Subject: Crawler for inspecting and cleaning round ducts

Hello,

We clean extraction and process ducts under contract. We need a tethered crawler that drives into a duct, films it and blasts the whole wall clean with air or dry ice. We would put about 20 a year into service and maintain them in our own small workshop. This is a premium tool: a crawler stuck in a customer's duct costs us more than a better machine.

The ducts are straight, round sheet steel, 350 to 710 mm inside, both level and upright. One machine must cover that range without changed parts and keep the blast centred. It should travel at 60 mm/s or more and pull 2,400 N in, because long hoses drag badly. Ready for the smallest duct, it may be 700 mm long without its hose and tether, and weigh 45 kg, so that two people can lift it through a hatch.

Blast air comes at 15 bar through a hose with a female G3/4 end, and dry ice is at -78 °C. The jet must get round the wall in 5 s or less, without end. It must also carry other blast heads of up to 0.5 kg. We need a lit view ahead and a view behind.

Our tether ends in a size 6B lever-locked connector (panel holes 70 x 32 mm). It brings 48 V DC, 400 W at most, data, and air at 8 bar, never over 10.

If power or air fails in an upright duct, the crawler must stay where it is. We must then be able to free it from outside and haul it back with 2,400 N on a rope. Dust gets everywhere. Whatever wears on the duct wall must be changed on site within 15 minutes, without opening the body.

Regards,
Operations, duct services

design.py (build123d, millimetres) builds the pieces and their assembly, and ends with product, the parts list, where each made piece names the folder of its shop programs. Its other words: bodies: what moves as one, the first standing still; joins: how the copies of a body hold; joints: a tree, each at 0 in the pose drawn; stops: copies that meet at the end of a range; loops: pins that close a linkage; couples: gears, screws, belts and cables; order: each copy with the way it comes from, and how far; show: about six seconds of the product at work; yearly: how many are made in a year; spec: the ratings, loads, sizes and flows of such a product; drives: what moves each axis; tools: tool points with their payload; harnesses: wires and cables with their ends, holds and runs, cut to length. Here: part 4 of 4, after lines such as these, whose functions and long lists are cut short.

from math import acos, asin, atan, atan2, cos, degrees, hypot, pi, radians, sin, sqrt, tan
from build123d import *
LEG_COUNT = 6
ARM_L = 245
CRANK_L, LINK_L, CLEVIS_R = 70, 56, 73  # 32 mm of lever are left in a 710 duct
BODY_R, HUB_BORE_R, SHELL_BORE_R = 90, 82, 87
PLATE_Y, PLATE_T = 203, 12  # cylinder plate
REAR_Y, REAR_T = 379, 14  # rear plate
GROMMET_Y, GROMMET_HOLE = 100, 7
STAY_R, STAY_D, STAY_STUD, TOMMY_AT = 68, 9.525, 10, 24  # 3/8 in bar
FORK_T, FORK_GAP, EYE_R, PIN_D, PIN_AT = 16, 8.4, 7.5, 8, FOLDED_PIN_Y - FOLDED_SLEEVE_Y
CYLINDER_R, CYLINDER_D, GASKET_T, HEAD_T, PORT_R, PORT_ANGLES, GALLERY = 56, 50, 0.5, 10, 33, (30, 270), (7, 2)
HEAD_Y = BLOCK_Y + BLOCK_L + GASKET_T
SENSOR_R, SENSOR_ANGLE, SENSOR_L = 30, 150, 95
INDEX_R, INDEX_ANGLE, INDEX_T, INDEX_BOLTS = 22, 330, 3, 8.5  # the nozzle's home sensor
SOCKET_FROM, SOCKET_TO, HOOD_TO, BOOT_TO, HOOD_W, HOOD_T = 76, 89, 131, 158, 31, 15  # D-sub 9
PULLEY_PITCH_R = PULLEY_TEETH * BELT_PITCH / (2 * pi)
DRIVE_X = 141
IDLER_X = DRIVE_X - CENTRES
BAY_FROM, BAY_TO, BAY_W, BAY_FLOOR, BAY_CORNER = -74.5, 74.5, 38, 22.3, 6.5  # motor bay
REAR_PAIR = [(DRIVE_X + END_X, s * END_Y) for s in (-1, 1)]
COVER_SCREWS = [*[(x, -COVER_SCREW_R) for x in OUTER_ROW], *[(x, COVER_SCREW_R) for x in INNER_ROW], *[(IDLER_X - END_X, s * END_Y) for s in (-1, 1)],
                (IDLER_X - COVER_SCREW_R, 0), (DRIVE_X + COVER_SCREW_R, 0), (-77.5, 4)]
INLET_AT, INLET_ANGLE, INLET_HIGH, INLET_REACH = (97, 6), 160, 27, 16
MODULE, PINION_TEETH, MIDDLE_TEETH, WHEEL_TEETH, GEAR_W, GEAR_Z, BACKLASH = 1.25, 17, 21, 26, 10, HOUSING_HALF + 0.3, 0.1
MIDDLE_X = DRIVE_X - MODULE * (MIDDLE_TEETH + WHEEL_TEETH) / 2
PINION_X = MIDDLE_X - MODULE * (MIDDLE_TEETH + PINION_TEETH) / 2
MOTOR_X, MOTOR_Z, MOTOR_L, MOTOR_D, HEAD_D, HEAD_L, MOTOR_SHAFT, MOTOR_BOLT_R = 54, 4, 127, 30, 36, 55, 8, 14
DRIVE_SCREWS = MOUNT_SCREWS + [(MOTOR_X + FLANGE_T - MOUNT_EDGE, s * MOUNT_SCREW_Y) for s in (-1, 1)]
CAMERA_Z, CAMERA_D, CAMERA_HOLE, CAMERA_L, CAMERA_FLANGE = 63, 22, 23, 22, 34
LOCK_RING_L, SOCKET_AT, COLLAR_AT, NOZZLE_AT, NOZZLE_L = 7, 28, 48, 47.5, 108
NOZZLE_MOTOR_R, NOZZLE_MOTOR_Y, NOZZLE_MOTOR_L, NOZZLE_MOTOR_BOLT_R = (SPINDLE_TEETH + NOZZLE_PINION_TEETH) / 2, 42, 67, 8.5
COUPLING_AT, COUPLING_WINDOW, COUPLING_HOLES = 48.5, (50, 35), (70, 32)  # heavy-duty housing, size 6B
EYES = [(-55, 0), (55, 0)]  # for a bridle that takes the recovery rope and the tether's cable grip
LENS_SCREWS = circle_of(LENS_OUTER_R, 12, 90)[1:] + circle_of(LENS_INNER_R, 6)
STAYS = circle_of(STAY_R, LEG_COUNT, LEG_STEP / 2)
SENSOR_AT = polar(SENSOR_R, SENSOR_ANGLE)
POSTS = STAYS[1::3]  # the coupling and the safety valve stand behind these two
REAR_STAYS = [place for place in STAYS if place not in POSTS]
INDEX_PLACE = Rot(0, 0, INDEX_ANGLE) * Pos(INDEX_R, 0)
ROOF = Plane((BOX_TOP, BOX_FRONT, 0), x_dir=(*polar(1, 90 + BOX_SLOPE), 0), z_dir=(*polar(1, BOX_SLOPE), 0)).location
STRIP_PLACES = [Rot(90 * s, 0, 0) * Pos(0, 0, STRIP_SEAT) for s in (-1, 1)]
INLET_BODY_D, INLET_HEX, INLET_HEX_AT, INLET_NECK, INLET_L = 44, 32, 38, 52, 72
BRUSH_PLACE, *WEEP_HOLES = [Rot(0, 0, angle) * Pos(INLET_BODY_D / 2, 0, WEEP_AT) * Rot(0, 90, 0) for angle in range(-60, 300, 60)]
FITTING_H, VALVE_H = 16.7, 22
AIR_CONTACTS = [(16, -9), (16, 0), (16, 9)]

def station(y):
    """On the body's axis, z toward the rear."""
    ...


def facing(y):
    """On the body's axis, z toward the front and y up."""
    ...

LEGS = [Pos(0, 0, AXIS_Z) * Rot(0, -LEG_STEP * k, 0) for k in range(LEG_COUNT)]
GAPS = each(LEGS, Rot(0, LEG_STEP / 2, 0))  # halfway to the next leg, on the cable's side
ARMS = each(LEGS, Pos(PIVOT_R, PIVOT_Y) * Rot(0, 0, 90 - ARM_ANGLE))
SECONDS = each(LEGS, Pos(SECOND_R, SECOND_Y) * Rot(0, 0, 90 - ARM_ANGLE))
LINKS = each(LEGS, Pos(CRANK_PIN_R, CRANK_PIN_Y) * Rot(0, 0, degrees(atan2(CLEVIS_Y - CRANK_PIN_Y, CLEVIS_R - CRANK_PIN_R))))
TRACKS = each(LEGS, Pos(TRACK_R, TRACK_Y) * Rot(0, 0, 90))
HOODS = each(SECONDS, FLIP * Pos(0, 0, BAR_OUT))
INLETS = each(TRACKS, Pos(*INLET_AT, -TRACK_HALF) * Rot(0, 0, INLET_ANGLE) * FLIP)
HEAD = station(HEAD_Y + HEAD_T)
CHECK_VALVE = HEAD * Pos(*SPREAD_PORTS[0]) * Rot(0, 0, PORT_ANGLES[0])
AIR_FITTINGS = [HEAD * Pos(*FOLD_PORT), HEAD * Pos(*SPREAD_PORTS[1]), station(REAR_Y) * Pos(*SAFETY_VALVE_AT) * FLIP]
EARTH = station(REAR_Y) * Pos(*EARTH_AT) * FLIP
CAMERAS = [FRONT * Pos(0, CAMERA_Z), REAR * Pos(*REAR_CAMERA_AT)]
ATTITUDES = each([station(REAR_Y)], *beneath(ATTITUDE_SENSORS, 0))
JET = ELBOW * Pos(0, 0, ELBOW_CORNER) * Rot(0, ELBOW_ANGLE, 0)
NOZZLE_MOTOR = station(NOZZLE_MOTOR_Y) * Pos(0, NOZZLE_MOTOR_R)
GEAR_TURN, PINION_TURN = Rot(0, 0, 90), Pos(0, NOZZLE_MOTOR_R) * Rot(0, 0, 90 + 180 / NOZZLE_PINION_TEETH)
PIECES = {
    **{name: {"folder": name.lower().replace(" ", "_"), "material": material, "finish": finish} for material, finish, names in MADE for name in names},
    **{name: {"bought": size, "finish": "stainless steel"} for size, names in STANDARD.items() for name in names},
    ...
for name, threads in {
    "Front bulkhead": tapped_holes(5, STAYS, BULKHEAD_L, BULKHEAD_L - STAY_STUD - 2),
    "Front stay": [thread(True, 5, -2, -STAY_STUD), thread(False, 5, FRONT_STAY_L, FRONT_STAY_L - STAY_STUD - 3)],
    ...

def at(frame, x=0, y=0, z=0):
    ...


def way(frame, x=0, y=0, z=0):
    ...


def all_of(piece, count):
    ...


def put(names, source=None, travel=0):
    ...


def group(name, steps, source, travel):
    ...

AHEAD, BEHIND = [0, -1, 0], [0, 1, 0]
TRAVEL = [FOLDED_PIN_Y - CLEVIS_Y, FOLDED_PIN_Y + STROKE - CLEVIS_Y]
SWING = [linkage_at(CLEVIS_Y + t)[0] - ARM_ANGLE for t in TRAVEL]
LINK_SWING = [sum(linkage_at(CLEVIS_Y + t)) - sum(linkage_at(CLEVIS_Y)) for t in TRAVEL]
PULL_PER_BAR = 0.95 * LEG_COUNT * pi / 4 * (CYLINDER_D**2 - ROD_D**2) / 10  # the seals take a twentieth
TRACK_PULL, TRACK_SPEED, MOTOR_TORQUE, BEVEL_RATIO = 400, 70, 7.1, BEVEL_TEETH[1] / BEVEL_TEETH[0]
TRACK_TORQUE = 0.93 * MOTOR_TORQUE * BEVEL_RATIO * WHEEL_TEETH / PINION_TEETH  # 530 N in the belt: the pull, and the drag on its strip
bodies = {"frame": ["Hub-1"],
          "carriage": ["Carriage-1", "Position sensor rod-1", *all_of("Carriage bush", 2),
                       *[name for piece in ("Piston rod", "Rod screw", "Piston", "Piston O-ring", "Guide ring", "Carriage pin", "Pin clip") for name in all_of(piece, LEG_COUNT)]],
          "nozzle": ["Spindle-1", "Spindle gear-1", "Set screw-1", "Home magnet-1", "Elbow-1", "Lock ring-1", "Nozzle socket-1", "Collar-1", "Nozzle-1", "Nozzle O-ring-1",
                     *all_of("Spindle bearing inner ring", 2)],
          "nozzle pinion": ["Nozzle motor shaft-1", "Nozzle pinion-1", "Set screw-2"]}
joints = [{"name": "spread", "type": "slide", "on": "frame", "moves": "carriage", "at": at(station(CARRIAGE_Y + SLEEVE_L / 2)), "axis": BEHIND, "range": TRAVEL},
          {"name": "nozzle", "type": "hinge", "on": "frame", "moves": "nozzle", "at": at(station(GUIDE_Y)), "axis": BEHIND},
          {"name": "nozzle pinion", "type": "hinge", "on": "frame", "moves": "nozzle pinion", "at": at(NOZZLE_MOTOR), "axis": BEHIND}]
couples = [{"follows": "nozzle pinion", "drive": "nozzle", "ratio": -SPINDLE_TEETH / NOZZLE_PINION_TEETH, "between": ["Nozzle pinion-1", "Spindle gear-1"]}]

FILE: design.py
# The six pistons pull the carriage, at 8 bar rated and 10 at most; their brake is the check valve
drives = [{"joint": "spread", "by": ["Air cylinder block-1", "Piston-1"], "rated": round(8 * PULL_PER_BAR), "peak": round(10 * PULL_PER_BAR), "speed": 30, "brake": True},
          {"joint": "nozzle", "by": ["Nozzle motor-1", "Nozzle motor shaft-1"], "rated": 1.5, "peak": 3, "speed": 130}]
# Bought bushes are drawn as fitted, without the interference they are sold with
# Boxes, caps, track and gear covers, bezels, light board, clear cover and tether coupling are bedded in neutral-curing (alkoxy) silicone sealant; it is not drawn
# Pivot, set, rod and tension screws, stays and gland nut take thread lock; pistons, elbow and all that is screwed through hub or rear plate take sealant; neither is drawn
joins = [*[[bush, "Carriage-1", "press"] for bush in all_of("Carriage bush", 2)], *[[grommet, "Hub-1", "snap"] for grommet in all_of("Grommet", 6)],
         *[[bush, "Cylinder plate-1", "press"] for bush in all_of("Rod bush", 6)], *[[dowel, "Air cylinder block-1", "press"] for dowel in all_of("Block dowel", 2)],
         ["Buffer-1", "Front bulkhead-1", "glue"], ["Buffer-2", "Cylinder plate-1", "glue"], ["Home magnet-1", "Spindle-1", "glue"], ["Front seal-1", "Seal ring-1", "press"],
         ["Rotary seal-1", "Hose inlet-1", "press"], ["Body seal-1", "Hose inlet-1", "press"], *[[ring, "Spindle-1", "press"] for ring in all_of("Spindle bearing inner ring", 2)]]
loops, bush_steps, piston_steps, box_steps, pin_steps, leg_steps = [], [], [], [], [], []

for k, (leg, arm, second, link, track) in enumerate(zip(LEGS, ARMS, SECONDS, LINKS, TRACKS)):
    n = k + 1
    one = lambda *pieces: [f"{piece}-{n}" for piece in pieces]
    some = lambda piece, count: all_of(piece, LEG_COUNT * count)[k * count:n * count]
    inner, outer, spacers = some("Pulley bearing inner ring", 5), some("Pulley bearing outer ring", 5), some("Spacer ring", 5)
    tip_bushes, tip_screws, nuts, clips = some("Tip bush", 4), some("Tip pivot screw", 4), some("Clinch nut", 4), some("Circlip", 2)
    gear_side, cable_side, out = way(leg, z=1), way(leg, z=-1), way(leg, 1)
    sides = list(enumerate((gear_side, cable_side)))
    main_bars, second_bars = one("Main bar", "Main bar mirrored"), one("Second bar", "Socket bar")
    covers, brackets = one("Gear side cover", "Cable side cover"), one("Track bracket", "Track bracket mirrored")
    cover_screws = [some("Gear side screw", len(COVER_SCREWS)), some("Cable side screw", len(COVER_SCREWS + REAR_PAIR))]

    bodies |= {  # the belt runs round its track unit, but is listed with it
        f"main arm {n}": [*main_bars, *one("Crank", "Link pin", "Pivot shaft", "Brace"), *some("Clamp screw", 2), *some("Brace screw", 4), *tip_bushes[:2]],
        f"second arm {n}": [*second_bars, *one("Root pin", "Root set screw", "Leg socket", "Leg plug", "Plug screw"), *some("Leg socket screw", 2), *tip_bushes[2:]],
        f"link {n}": [*one("Link"), *some("Link bush", 2)],
        f"track unit {n}": [*one("Track housing", "Belt", "Idler cover", "Tensioner cover", "Seam strap", "Track socket", "Track plug", "Idler axle", "Idler sleeve", "Idler yoke", "Tension wedge",
                                 "Tension screw", "Gear pin", "Gear cover", "Gear guard", "Track motor", "Motor flange", "Motor saddle", "Motor needle bearing", "Pinion needle bearing", "Track board"),
                            *covers, *brackets, *cover_screws[0], *cover_screws[1], *tip_screws, *nuts, *outer[:2], outer[4], *inner[2:4], *spacers[2:4],
                            *[name for piece in ("Thumb screw", "Bracket screw", "Bracket dowel", "Slide strip", "Gear cover dowel", "Guard screw", "Track board screw") for name in some(piece, 2)],
                            *[name for piece in ("Strip screw", "Gear cover screw", "Motor screw") for name in some(piece, 4)], *some("Drive screw", len(DRIVE_SCREWS))],
        f"drive pulley {n}": [*one("Drive pulley", "Drive shaft", "Pulley key"), clips[0], *inner[:2], *spacers[:2]],
        f"idler pulley {n}": [*one("Idler pulley"), *outer[2:4]],
        f"middle gear {n}": one("Middle gear", "Gear bush"),
        f"pinion {n}": [*one("Track pinion", "Bevel wheel"), *some("Gear key", 2), clips[1], inner[4], spacers[4]],
        f"motor shaft {n}": one("Track motor shaft", "Bevel pinion")}
    joints += [{"name": f"{name} {n}", "type": "hinge", "on": on, "moves": f"{moves} {n}", "at": point, "axis": axis, **({"range": span} if span else {})}
               for name, on, moves, point, axis, span in (
                   ("main pivot", "frame", "main arm", at(arm), cable_side, SWING),
                   ("second pivot", "frame", "second arm", at(second), cable_side, SWING),
                   ("crank pin", f"main arm {n}", "link", at(link), gear_side, LINK_SWING),
                   ("track pivot", f"main arm {n}", "track unit", at(track), gear_side, SWING),
                   ("track", f"track unit {n}", "drive pulley", at(track, DRIVE_X), gear_side, None),
                   ("idler", f"track unit {n}", "idler pulley", at(track, IDLER_X), gear_side, None),
                   ("middle gear", f"track unit {n}", "middle gear", at(track, MIDDLE_X, 0, GEAR_Z), gear_side, None),
                   ("pinion", f"track unit {n}", "pinion", at(track, PINION_X, 0, BAY_FLOOR), gear_side, None),
                   ("motor shaft", f"track unit {n}", "motor shaft", at(track, MOTOR_X, 0, MOTOR_Z), BEHIND, None))]
    loops += [{"between": [f"link {n}", "carriage"], "at": at(link, LINK_L), "axis": gear_side},
              {"between": [f"second arm {n}", f"track unit {n}"], "at": at(second, ARM_L), "axis": gear_side}]
    couples += [{"follows": f"idler {n}", "drive": f"track {n}", "between": one("Idler pulley", "Drive pulley"), "belt": f"Belt-{n}"},
                {"follows": f"middle gear {n}", "drive": f"track {n}", "ratio": -WHEEL_TEETH / MIDDLE_TEETH, "between": one("Middle gear", "Drive shaft")},
                {"follows": f"pinion {n}", "drive": f"middle gear {n}", "ratio": -MIDDLE_TEETH / PINION_TEETH, "between": one("Track pinion", "Middle gear")},
                {"follows": f"motor shaft {n}", "drive": f"pinion {n}", "ratio": -BEVEL_RATIO, "between": one("Bevel pinion", "Bevel wheel")}]
    drives += [{"joint": f"track {n}", "by": one("Track motor", "Track motor shaft"), "rated": round(TRACK_TORQUE, 1), "peak": 17,  # the board limits the current
                "speed": round(degrees(TRACK_SPEED / PULLEY_PITCH_R)), "brake": True}]
    joins += [[a, b, "press"] for a, b in (
        *zip(some("Link bush", 2), one("Link") * 2), one("Link pin", "Crank"), (f"Box dowel-{n}", "Hub-1"),
        *zip(some("Shaft bush", 2) + some("Root bush", 2), one("Pivot box") * 4), *zip(tip_bushes, main_bars + second_bars), one("Root pin", "Second bar"),
        *zip(some("Bracket dowel", 2) + nuts, covers * 3), *zip(some("Gear cover dowel", 2) + one("Gear pin", "Pinion needle bearing"), one("Track housing") * 4),
        one("Gear bush", "Middle gear"), one("Motor needle bearing", "Motor flange"), *zip(inner[::4], one("Drive shaft", "Track pinion")), *zip(outer[2:4], one("Idler pulley") * 2))]
    joins += [*[[bar, f"Pivot shaft-{n}", "clamp"] for bar in main_bars], [*one("Seam strap", "Track housing"), "glue"],
              [*one("Bevel pinion", "Track motor shaft"), "glue"], [outer[0], f"Track housing-{n}", "glue"]]  # these two with retaining compound

    bush_steps += group(f"rod bush {n}", [put(one("Rod bush")), put(one("Rod O-ring"), BEHIND, 8)], BEHIND, 15)
    piston_steps += group(f"piston {n}", [put(one("Piston")), put(one("Piston rod"), AHEAD, 20), put(one("Piston O-ring"), AHEAD, 95), put(one("Guide ring"), BEHIND, 10)], BEHIND, 110)
    box_steps += [
        {"group": f"crank {n}",
         "steps": [put(one("Crank")), *group(f"link {n}", [put(one("Link")), put(some("Link bush", 2), gear_side, 12)], BEHIND, 20), put(one("Link pin"), gear_side, FORK_T + 1)]},
        {**put(f"@crank {n}", way(leg, 0.8, -0.6), 70), "turn": {"at": at(leg, 130, 110), "axis": gear_side, "angle": 35}},
        put(one("Carriage pin"), gear_side, 27), put(one("Pin clip"), out, 15), put(one("Box dowel"), out, 10),
        *group(f"box {n}", [put(one("Pivot box")), *[put(some(piece, 2)[s], side, 15) for s, side in sides for piece in ("Root O-ring", "Root bush")]], out, 50),
        put(some("Box screw", 4), out, 60), put(one("Pivot shaft"), gear_side, 75),
        *[step for s, side in sides for step in group(f"shaft bush {n}{'ab'[s]}", [put(some("Shaft bush", 2)[s]), put(some("Shaft O-ring", 2)[s], side, 8)], side, 40)],
        put(one("Box cap"), out, 20), put(some("Box cap screw", 4), way(leg * ROOF, z=1), 20)]
    track_steps = [
        put(one("Track housing")), put(one("Pinion needle bearing"), gear_side, 30), put(one("Gear pin") + some("Gear cover dowel", 2), gear_side, 15),
        *group(f"drive {n}", [put(one("Track motor", "Track motor shaft")),
                              *group(f"flange {n}", [put(one("Motor flange")), put(one("Motor needle bearing"), BEHIND, 15)], BEHIND, 30),
                              put(some("Motor screw", 4), BEHIND, 30), put(one("Bevel pinion"), BEHIND, 30), put(one("Motor saddle"), AHEAD, 60)], cable_side, 65),
        put(some("Drive screw", len(DRIVE_SCREWS)), gear_side, 15),
        *group(f"pinion {n}", [put(one("Track pinion")), put([inner[4], outer[4]], cable_side, 45)], gear_side, 45),
        put(spacers[4], cable_side, 30), put(some("Gear key", 2), cable_side, 30), put(one("Bevel wheel"), cable_side, 30), put(clips[1], cable_side, 15),
        put(one("Track board"), cable_side, 20), put(one("Gear guard"), cable_side, 20), put(some("Guard screw", 2) + some("Track board screw", 2), cable_side, 20),
        put(one("Drive pulley"), BEHIND, 60),
        *group(f"drive shaft {n}", [put(one("Drive shaft")), put([inner[0], outer[0]], cable_side, 50), put(spacers[0], cable_side, 45), put(one("Pulley key"), BEHIND, 10)], gear_side, 55),
        put(spacers[1], cable_side, 15), put([inner[1], outer[1]], cable_side, 15), put(clips[0], cable_side, 8),
        *group(f"middle gear {n}", [put(one("Middle gear")), put(one("Gear bush"), cable_side, 12)], gear_side, 20),
        put(one("Idler yoke"), cable_side, 55), put(one("Tension wedge"), gear_side, 40),
        *group(f"idler {n}", [put(one("Idler pulley")), put(one("Idler sleeve"), gear_side, 25),
                              *[step for s, side in sides for step in (put([inner[2 + s], outer[2 + s]], side, 12), put(spacers[2 + s], side, 6))]], AHEAD, 60),
        put(one("Idler axle"), gear_side, 55),
        *[step for s, place in enumerate(STRIP_PLACES) for names in (some("Slide strip", 2)[s], some("Strip screw", 4)[2 * s:2 * s + 2]) for step in [put(names, way(track * place, z=1), 12)]],
        *group(f"gear side {n}", [put(covers[0]), put([*nuts[0::2], some("Bracket dowel", 2)[0]], cable_side, 8)], gear_side, 20), put(one("Idler cover"), gear_side, 10),
        put(cover_screws[0], gear_side, 12), put(one("Gear cover"), gear_side, 20), put(some("Gear cover screw", 4), gear_side, 25),
        put(one("Belt"), cable_side, 60), put(one("Seam strap"), cable_side, 10),
        *group(f"cable side {n}", [put(covers[1]), put([*nuts[1::2], some("Bracket dowel", 2)[1]], gear_side, 8), put(one("Track socket"), cable_side, 10)], cable_side, 20),
        put(one("Tensioner cover"), cable_side, 10), put(cover_screws[1], cable_side, 12), put(one("Tension screw"), cable_side, 45)]
    pin_steps += [*group(f"second bar {n}", [put(second_bars[0]), put(tip_bushes[2], cable_side, 12)], way(second, 1), 40), put(one("Root pin"), gear_side, 90)]
    leg_steps += [
        {"group": f"socket bar {n}",
         "steps": [put(second_bars[1]), put(tip_bushes[3], gear_side, 12), put(one("Leg socket"), cable_side, 10), put(some("Leg socket screw", 2), cable_side, 25),
                   put(one("Leg plug"), way(second, 1), 10), put(one("Plug screw"), gear_side, 25)]},
        {**put(f"@socket bar {n}", way(second, 1), 40), "aside": {name: way(leg, z=15.5) for name in (f"Root pin-{n}", second_bars[0], tip_bushes[2])}},
        put(one("Root set screw"), way(second, -1), 6),
        *[step for s, side in sides for step in group(f"main bar {n}{'ab'[s]}", [put(main_bars[s]), put(tip_bushes[s], sides[1 - s][1], 12)], side, 15.5)],
        put(some("Clamp screw", 2), way(arm, y=-1), 25), put(one("Brace"), way(arm, y=-1), 10), put(some("Brace screw", 4), way(arm, y=-1), 25),
        put(brackets, way(arm, 1), 40), *[put(tip_screws[s::2], side, 20) for s, side in sides],
        *group(f"track unit {n}", track_steps, out, 80), *[put([some("Bracket screw", 2)[s], some("Thumb screw", 2)[s]], side, 15) for s, side in sides],
        put(one("Track plug"), cable_side, 10)]

order = [
    put("Front bulkhead-1"), put("Buffer-1", BEHIND, 10),
    put(["Nozzle motor-1", "Nozzle motor shaft-1"], BEHIND, 50), put(all_of("Nozzle motor screw", 3), AHEAD, 25),
    *group("spindle", [put("Spindle-1"), put("Home magnet-1", way(station(0) * GEAR_TURN, 1), 5), put(["Spindle bearing inner ring-1", "Spindle bearing outer ring-1"], AHEAD, 70)], BEHIND, 90),
    put("Spindle gear-1", AHEAD, 60), put("Set screw-1", way(station(0) * GEAR_TURN, 1), 10),
    put("Nozzle pinion-1", AHEAD, 20), put("Set screw-2", way(station(0) * PINION_TURN, 1), 10),
    put("Guide-1", BEHIND, 360),
    put(all_of("Front stay", 6), BEHIND, 160), put(all_of("Tie rod", 6), BEHIND, 20),
    *group("cylinders", [
        put("Air cylinder block-1"), put(all_of("Block dowel", 2), AHEAD, 10), put("Cylinder gasket-1", AHEAD, 10),
        *group("cylinder plate", [put("Cylinder plate-1"), put("Buffer-2", AHEAD, 10), *bush_steps], AHEAD, 20), put(all_of("Block screw", 3), AHEAD, 30),
        *piston_steps, put("Cylinder gasket-2", BEHIND, 10), put("Cylinder head-1", BEHIND, 20), put(all_of("Block screw", 6)[3:], BEHIND, 30),
        *group("carriage", [put("Carriage-1"), put("Carriage bush-1", AHEAD, 35), put("Carriage bush-2", BEHIND, 35)], AHEAD, 30), put(all_of("Rod screw", 6), AHEAD, 35),
        put(["Position sensor-1", "Position sensor rod-1"], BEHIND, 135), put("Check valve-1", BEHIND, 10), put(all_of("Air fitting", 2), BEHIND, 10),
        put("Home sensor-1", BEHIND, 10), put(all_of("Home sensor screw", 2), BEHIND, 12)], BEHIND, 310),
    put(all_of("Rear stay", len(REAR_STAYS)) + all_of("Tie post", len(POSTS)), BEHIND, 20),
    *group("rear plate", [
        put("Rear plate-1"), put(["Air fitting-3", "Earth screw-1"], AHEAD, 12), put(["Safety valve-1", "Body relief valve-1", "Rear lamp-1"], BEHIND, 15),
        put(["Gyroscope-1", "Inclinometer-1"], AHEAD, 10), put(all_of("Sensor screw", 4), AHEAD, 20), put(all_of("Standoff", 6), AHEAD, 10),
        put("Main board-1", AHEAD, 20), put(all_of("Main board screw", 6), AHEAD, 10), put("Vent-1", BEHIND, 10),
        put(["Camera-2", "Camera dome-2"], BEHIND, 30), put("Camera bezel-2", BEHIND, 20), put(all_of("Bezel screw", 12)[6:], BEHIND, 20)], BEHIND, 40),
    put(all_of("Stay screw", len(REAR_STAYS)), BEHIND, 30), put(["Spindle bearing inner ring-2", "Spindle bearing outer ring-2"], BEHIND, 45),
    *group("inlet", [put("Hose inlet-1"), put("Rotary seal-1", AHEAD, 40), put("Gland nut-1", AHEAD, 35), put("Body seal-1", AHEAD, 20)], BEHIND, 60),
    put("Earth brush-1", way(station(0) * BRUSH_PLACE, z=1), 12), put(all_of("Eye bolt", 2), BEHIND, 25),
    put("Tether coupling-1", BEHIND, 30), put(all_of("Tether coupling screw", 4), BEHIND, 40),
    put("Hub-1", AHEAD, 170), *[put(f"Hub screw-{k + 1}", way(gap, 1), 20) for k, gap in enumerate(GAPS)],
    *[put(f"Grommet-{k + 1}", way(gap, 1), 15) for k, gap in enumerate(GAPS)],
    *box_steps,
    *group("nose", [
        put("Nose-1"), put("Nose O-ring-1", BEHIND, 10), put("Light board-1", AHEAD, 20), put("Clear cover-1", AHEAD, 10), put(all_of("Clear cover screw", len(LENS_SCREWS)), AHEAD, 20),
        *group("seal ring", [put("Seal ring-1"), put("Front seal-1", AHEAD, 15)], AHEAD, 20), put(all_of("Seal ring screw", 6), AHEAD, 20),
        put(["Camera-1", "Camera dome-1"], AHEAD, 35), put("Camera bezel-1", AHEAD, 20), put(all_of("Bezel screw", 6), AHEAD, 20)], AHEAD, 50),
    put(all_of("Rim screw", 12), AHEAD, 40),
    *group("jet", [put("Elbow-1"), put("Lock ring-1", BEHIND, 25), put("Nozzle socket-1", way(JET, z=1), 20),
                   *group("nozzle", [put("Nozzle-1"), put("Nozzle O-ring-1", way(JET, z=-1), 12)], way(JET, z=1), 25), put("Collar-1", way(JET, z=1), 115)], AHEAD, 20),
    put("Shell O-ring-1", BEHIND, 300), put("Shell O-ring-2", BEHIND, 60), put("Shell-1", BEHIND, 300), put("Rear ring-1", BEHIND, 50), put(all_of("Ring screw", 6), BEHIND, 20),
    *pin_steps, *leg_steps,
]


# Rails: 48 V 10 A from the control case through the tether, fused 12 A; its stop button cuts this rail, and the spring brakes fall in.
#   Main board: 12 V 2 A (step-down) and 3.3 V 0.1 A. Each track board: 48 V fused 2 A, with its own 12 V and 3.3 V.
# Track motors, brakes and Hall encoders: bridge, brake switch and inputs of their track board, by "Motor n"; the board by "Leg n", "Track n" and "Inlet n" (48 V, RS-485).
# Nozzle motor and encoder: H-bridge and counter of the main board; ring light: its dimming switch; both by "Nozzle and light".
# Rear lamp: its own leads, not drawn, are spliced to the rear camera's 12 V pair.
# Cameras: 12 V from the main board, video passed on to the tether. Spread sensor: analogue input. Nozzle's home sensor: digital input. Gyroscope and inclinometer: I2C.
# Earth: the tether's earth core ends on the rear plate, whose threads and earth seat stay bare; the inlet's brush carries it on to spindle and nozzle.
# Air: the spread hose feeds the rods' side through the check valve, which the pilot hose holds open and which keeps the legs out if the tether fails; the fold hose
#   feeds the other side. The safety valve lies behind the check valve: it limits the trapped air, and a line on its ring lets the legs go for recovery.

def end(piece, by, frame, point, out, row=(0, 1, 0), **more):
    return {"on": piece, "by": by, "at": at(frame, *point), "out": way(frame, *out), "row": way(frame, *row), **more}


def socket(ref, board="Main board-1", **more):
    return {"board": board, "ref": ref, **more}


def wires(size, a, b, *cores):
    """Pin to pin: (net, colour, amps)."""
    return [[net, f"{a}.{n}", f"{b}.{n}", f"{size} PTFE {colour}", amps] for n, (net, colour, amps) in enumerate(cores, 1)]


def lead(name, after, a, b, via, cover=None, **contents):
    return {"name": name, "after": after, "ends": {"a": a, "b": b}, "runs": [{"via": ["a", *via, "b"], **({"cover": cover} if cover else {})}], **contents}


def hose(name, after, a, b, *via):
    return lead(name, after, a, b, via, cables=[{"kind": "PU hose", "d": 4, "from": "a", "to": "b"}])


def stay_ties(k, side, count=3):
    """Cable ties along the stays beside leg k."""
    place = STAYS[-k]
    rear = f"Tie post-{POSTS.index(place) + 1}" if place in POSTS else f"Rear stay-{REAR_STAYS.index(place) + 1}"
    return {f"t{n}": {"tie": rear if y > PLATE_Y else f"Front stay-{STAYS.index(place) + 1}", "at": at(GAPS[k], STAY_R + TIE_OFF, y, side * TIE_OFF), "along": AHEAD}
            for n, y in enumerate(TIES[:count], 1)}


def along_stays(k, side):
    return ["t1", 141, *[at(GAPS[k], STAY_R + 10, y, side * TIE_OFF) for y in (HEAD_Y + HEAD_T, PLATE_Y)], "t2"]


def inside(x, z, y):
    return at(facing(y), x, z)


def bus(plus):
    return (plus, "red", 1.4), ("GND", "black", 1.4), ("BUS_A", "white", 0.05), ("BUS_B", "blue", 0.05)


def video(side, amps=0.13):
    return ("+12V", "red", amps), ("GND", "black", amps), (f"{side}_P", "yellow", 0.02), (f"{side}_N", "white", 0.02)


TIE_OFF, TIES = 4.7, (325, 186, 90)
COUPLING_REAR = facing(REAR_Y - 1) * Pos(0, -COUPLING_AT)
UP, ACROSS = (0, 0, 1), (1, 0, 0)
I2C = ("+3V3", "red", 0.01), ("GND", "black", 0.01), ("SCL", "yellow", 0.001), ("SDA", "blue", 0.001)
harnesses = [
    lead("Tether power", "Tether coupling-1", socket("J7"), end("Tether coupling-1", "solder", COUPLING_REAR, (-10, 6, 0), UP, ACROSS, pitch=5), [75, inside(-23, -38, 333)],
         wires=wires("AWG16", "a", "b", ("GND", "black", 9), ("VIN", "red", 9))),
    lead("Earth", "Tether coupling-1", end("Earth screw-1", "ring M4", EARTH, (0, 0, 0), (0, -1, 0), UP), end("Tether coupling-1", "screw", COUPLING_REAR, (-20, 0, 0), UP),
         [66, inside(-22, -20, 368)], wires=[["PE", "a.1", "b.1", "1.5 mm2 flex green-yellow"]]),
    lead("Tether data", "Tether coupling-1", socket("J8"), end("Tether coupling-1", "solder", COUPLING_REAR, (-12, -5, 0), UP, ACROSS, pitch=2.5), [70, inside(-29, -57, 344)], "twisted",
         wires=wires("AWG26", "a", "b", ("LINK_A", "white", 0.05), ("LINK_B", "blue", 0.05), *video("FRONT")[2:], ("REAR_P", "green", 0.02), ("REAR_N", "grey", 0.02))),
    lead("Rear camera", "Tether coupling-1", socket("J10"), end("Camera-2", "JST GH 4", CAMERAS[1], (3, 3, -CAMERA_L), (0, 0, -1)), [55, inside(-32, 55, 346)], "twisted",
         wires=wires("AWG28", "a", "b", *video("REAR", 0.21))),  # with the rear lamp
    lead("Gyroscope", "Tether coupling-1", socket("J14"), end("Gyroscope-1", "lead", ATTITUDES[0], (0, 0, 12), UP, pitch=1), [70, inside(19, 32, 346)], wires=wires("AWG28", "a", "b", *I2C)),
    lead("Inclinometer", "Tether coupling-1", socket("J15"), end("Inclinometer-1", "lead", ATTITUDES[1], (0, 0, 12), UP, pitch=1), [50, inside(31, 40, 347)],
         wires=wires("AWG28", "a", "b", *I2C)),
    lead("Spread sensor", "Tether coupling-1", socket("J13"), end("Position sensor-1", "lead", station(PLATE_Y + PLATE_T), (*SENSOR_AT, SENSOR_L), UP, pitch=1), [60, inside(-32, -10, 340)],
         wires=wires("AWG28", "a", "b", ("+3V3", "red", 0.001), ("SPREAD", "yellow", 0.001), ("GND", "black", 0.001))),
    lead("Home sensor", "Tether coupling-1", socket("J16"), end("Home sensor-1", "lead", HEAD * INDEX_PLACE, (3, 0, INDEX_T), UP, pitch=1), [70, inside(32, 4, 335)],
         wires=wires("AWG28", "a", "b", ("+3V3", "red", 0.005), ("HOME", "blue", 0.001), ("GND", "black", 0.005))),
    *[hose(name, "Tether coupling-1", end("Tether coupling-1", "fitting", COUPLING_REAR, (*contact, 0), UP), end(piece, "fitting", frame, point, UP), length)
      for contact, (name, piece, frame, point, length) in zip(AIR_CONTACTS, (("Fold air", "Air fitting-1", AIR_FITTINGS[0], (0, 0, FITTING_H), 66),
                                                                             ("Pilot air", "Check valve-1", CHECK_VALVE, (0, 6, VALVE_H), 68),
                                                                             ("Spread air", "Check valve-1", CHECK_VALVE, (0, -6, VALVE_H), 70)))],
    hose("Relief air", "Tether coupling-1", *[end(f"Air fitting-{k + 1}", "fitting", AIR_FITTINGS[k], (0, 0, FITTING_H), UP) for k in (1, 2)], 64),
    {"name": "Front camera", "after": "Tether coupling-1", "holds": stay_ties(2, -1),
     "ends": {"a": socket("J9"), "b": end("Camera-1", "JST GH 4", CAMERAS[0], (0, 0, -CAMERA_L), (0, 0, -1))},
     "runs": [{"via": ["a", 45, *along_stays(2, -1), 97, "t3", 145, inside(8, 56, 72), inside(0, 50, 56), inside(0, 50, 38), inside(-24, 44, 28), inside(-32, 60, 28), inside(-12, 66, 33), "b"],
               "cover": "twisted"}],
     "wires": wires("AWG28", "a", "b", *video("FRONT"))},
    {"name": "Nozzle and light", "after": "Tether coupling-1", "holds": stay_ties(5, -1),
     "ends": {"switch": socket("J11"), "bridge": socket("J12"), "light": socket("J1", "Light board-1"),
              "motor": end("Nozzle motor-1", "lead", NOZZLE_MOTOR, (0, 7, NOZZLE_MOTOR_L), UP, ACROSS, pitch=1)},
     "runs": [["bridge", 50, *along_stays(5, -1), 86, at(GAPS[5], 64, 135, -10), "motor"], ["switch", 42, "t1"],
              ["t2", 97, "t3", 135, inside(-15, -66, 68), inside(-19, -59, 38), inside(-42, -46, 28), inside(-48, -54, 19), "light"]],
     "wires": [*wires("AWG26", "switch", "light", ("+12V", "red", 0.4), ("LIGHT", "black", 0.4)),
               *wires("AWG26", "bridge", "motor", ("NOZZLE_1", "orange", 0.6), ("NOZZLE_2", "brown", 0.6), *I2C[:2], ("COUNT_A", "yellow", 0.001), ("COUNT_B", "green", 0.001))]},
]
for k, (gap, hood, inlet, track) in enumerate(zip(GAPS, HOODS, INLETS, TRACKS)):
    n = k + 1
    power = ("U", "brown", 1.3), ("V", "orange", 1.3), ("W", "yellow", 1.3), ("+48V", "red", 0.06), ("BRAKE", "violet", 0.06)
    halls = ("+3V3", "pink", 0.02), ("GND", "black", 0.02), ("HALL1", "green", 0.001), ("HALL2", "blue", 0.001), ("HALL3", "grey", 0.001)
    harnesses += [
        {"name": f"Leg {n}", "after": "Grommet-6",
         "ends": {"a": socket(f"J{n}"), "b": end(f"Leg socket-{n}", "solder", hood, (SOCKET_FROM, 0, 3.5), (-1, 0, 0), pitch=1.4, after=f"Root set screw-{n}")},
         "holds": {**stay_ties(k, 1, 2), "g": {"by": f"Grommet-{n}", "at": at(gap, BODY_R - 3, GROMMET_Y), "along": way(gap, 1)},
                   "bar": {"tie": f"Socket bar-{n}", "at": at(hood, 35, 0, 1.8), "along": way(hood, 1)}},
         "runs": [{"via": ["a", 40, *along_stays(k, 1), 99, at(gap, 72, GROMMET_Y + 12, 7), "g", 62, at(hood, 10, 0, 5), "bar", 41.5, "b"], "cover": "white sleeve"}],
         "wires": wires("AWG24", "a", "b", *bus(f"+48V_{n}"))},
        lead(f"Track {n}", f"Track plug-{n}", end(f"Leg socket-{n}", "D-sub 9", hood, (BOOT_TO, 0, HOOD_T / 2 + 0.5), ACROSS, drawn=f"Leg plug-{n}"),
             end(f"Track socket-{n}", "M8 4", inlet, (INLET_REACH, 0, INLET_HIGH), ACROSS, drawn=f"Track plug-{n}"), [119, at(hood, ARM_L - 25, -8, 13)],
             cables=[{"kind": "4x0.22 white robot cable", "d": 4.7, "from": "a", "to": "b",
                      "cores": [[net, str(pin), str(pin), colour, amps] for pin, (net, colour, amps) in enumerate(bus("+48V"), 1)]}]),
        lead(f"Inlet {n}", f"Track board screw-{2 * n}", socket("J1", f"Track board-{n}", fitted_in_place=True), end(f"Track socket-{n}", "lead", inlet, (0, 0, -4), (0, 0, -1), ACROSS, pitch=1.2),
             [66, *[at(track, x, y, -21) for x, y in ((76, -4), (90, -14), (98, -6))]], wires=wires("AWG26", "a", "b", *bus("+48V"))),
        lead(f"Motor {n}", f"Track board screw-{2 * n}", socket("J2", f"Track board-{n}"),
             end(f"Track motor-{n}", "lead", track, (MOTOR_X - MOTOR_L + 4, 0, MOTOR_Z - MOTOR_D / 2 + 3), (0, 0, -1), pitch=0.9), [35], wires=wires("AWG26", "a", "b", *power, *halls))]

product = {
    "name": "Six-track duct inspection and cleaning crawler",
    "yearly": 20,
    "pieces": PIECES,
    "bodies": bodies,
    "joins": joins,
    "joints": joints,
    "loops": loops,
    "couples": couples,
    "stops": [{"joint": "spread", "at": end, "between": [f"Carriage bush-{n}", f"Buffer-{n}"]} for n, end in enumerate(TRAVEL, 1)],
    "drives": drives,
    "tools": [{"on": "Nozzle-1", "at": at(JET, 7, 5, NOZZLE_AT + NOZZLE_L - 1), "payload_kg": 0.5}],
    "order": order,
    "harnesses": harnesses,
    "show": [{"move": {"spread": TRAVEL[0] + 1}, "seconds": 1.7},
             {"move": {"spread": 0}, "seconds": 1.7},
             {"move": {"nozzle": 360, **{f"track {n}": 400 for n in range(1, 7)}}, "light": True, "seconds": 3, "steady": True}],
    "spec": {"grams": 35000, "volts": 48, "watts": 400, "mates": [["Hose inlet-1", "G3/4"]],
             "loads": [{"on": eye, "newtons": LEG_COUNT * TRACK_PULL / len(EYES), "way": BEHIND} for eye in all_of("Eye bolt", len(EYES))],
             # The blast air may carry dry ice
             "flows": [{"of": "air", "bar": 15, "in": at(station(REAR_Y + INLET_NECK + 18)), "out": at(JET, z=NOZZLE_AT + NOZZLE_L - 14), "bore": 10}]},
}
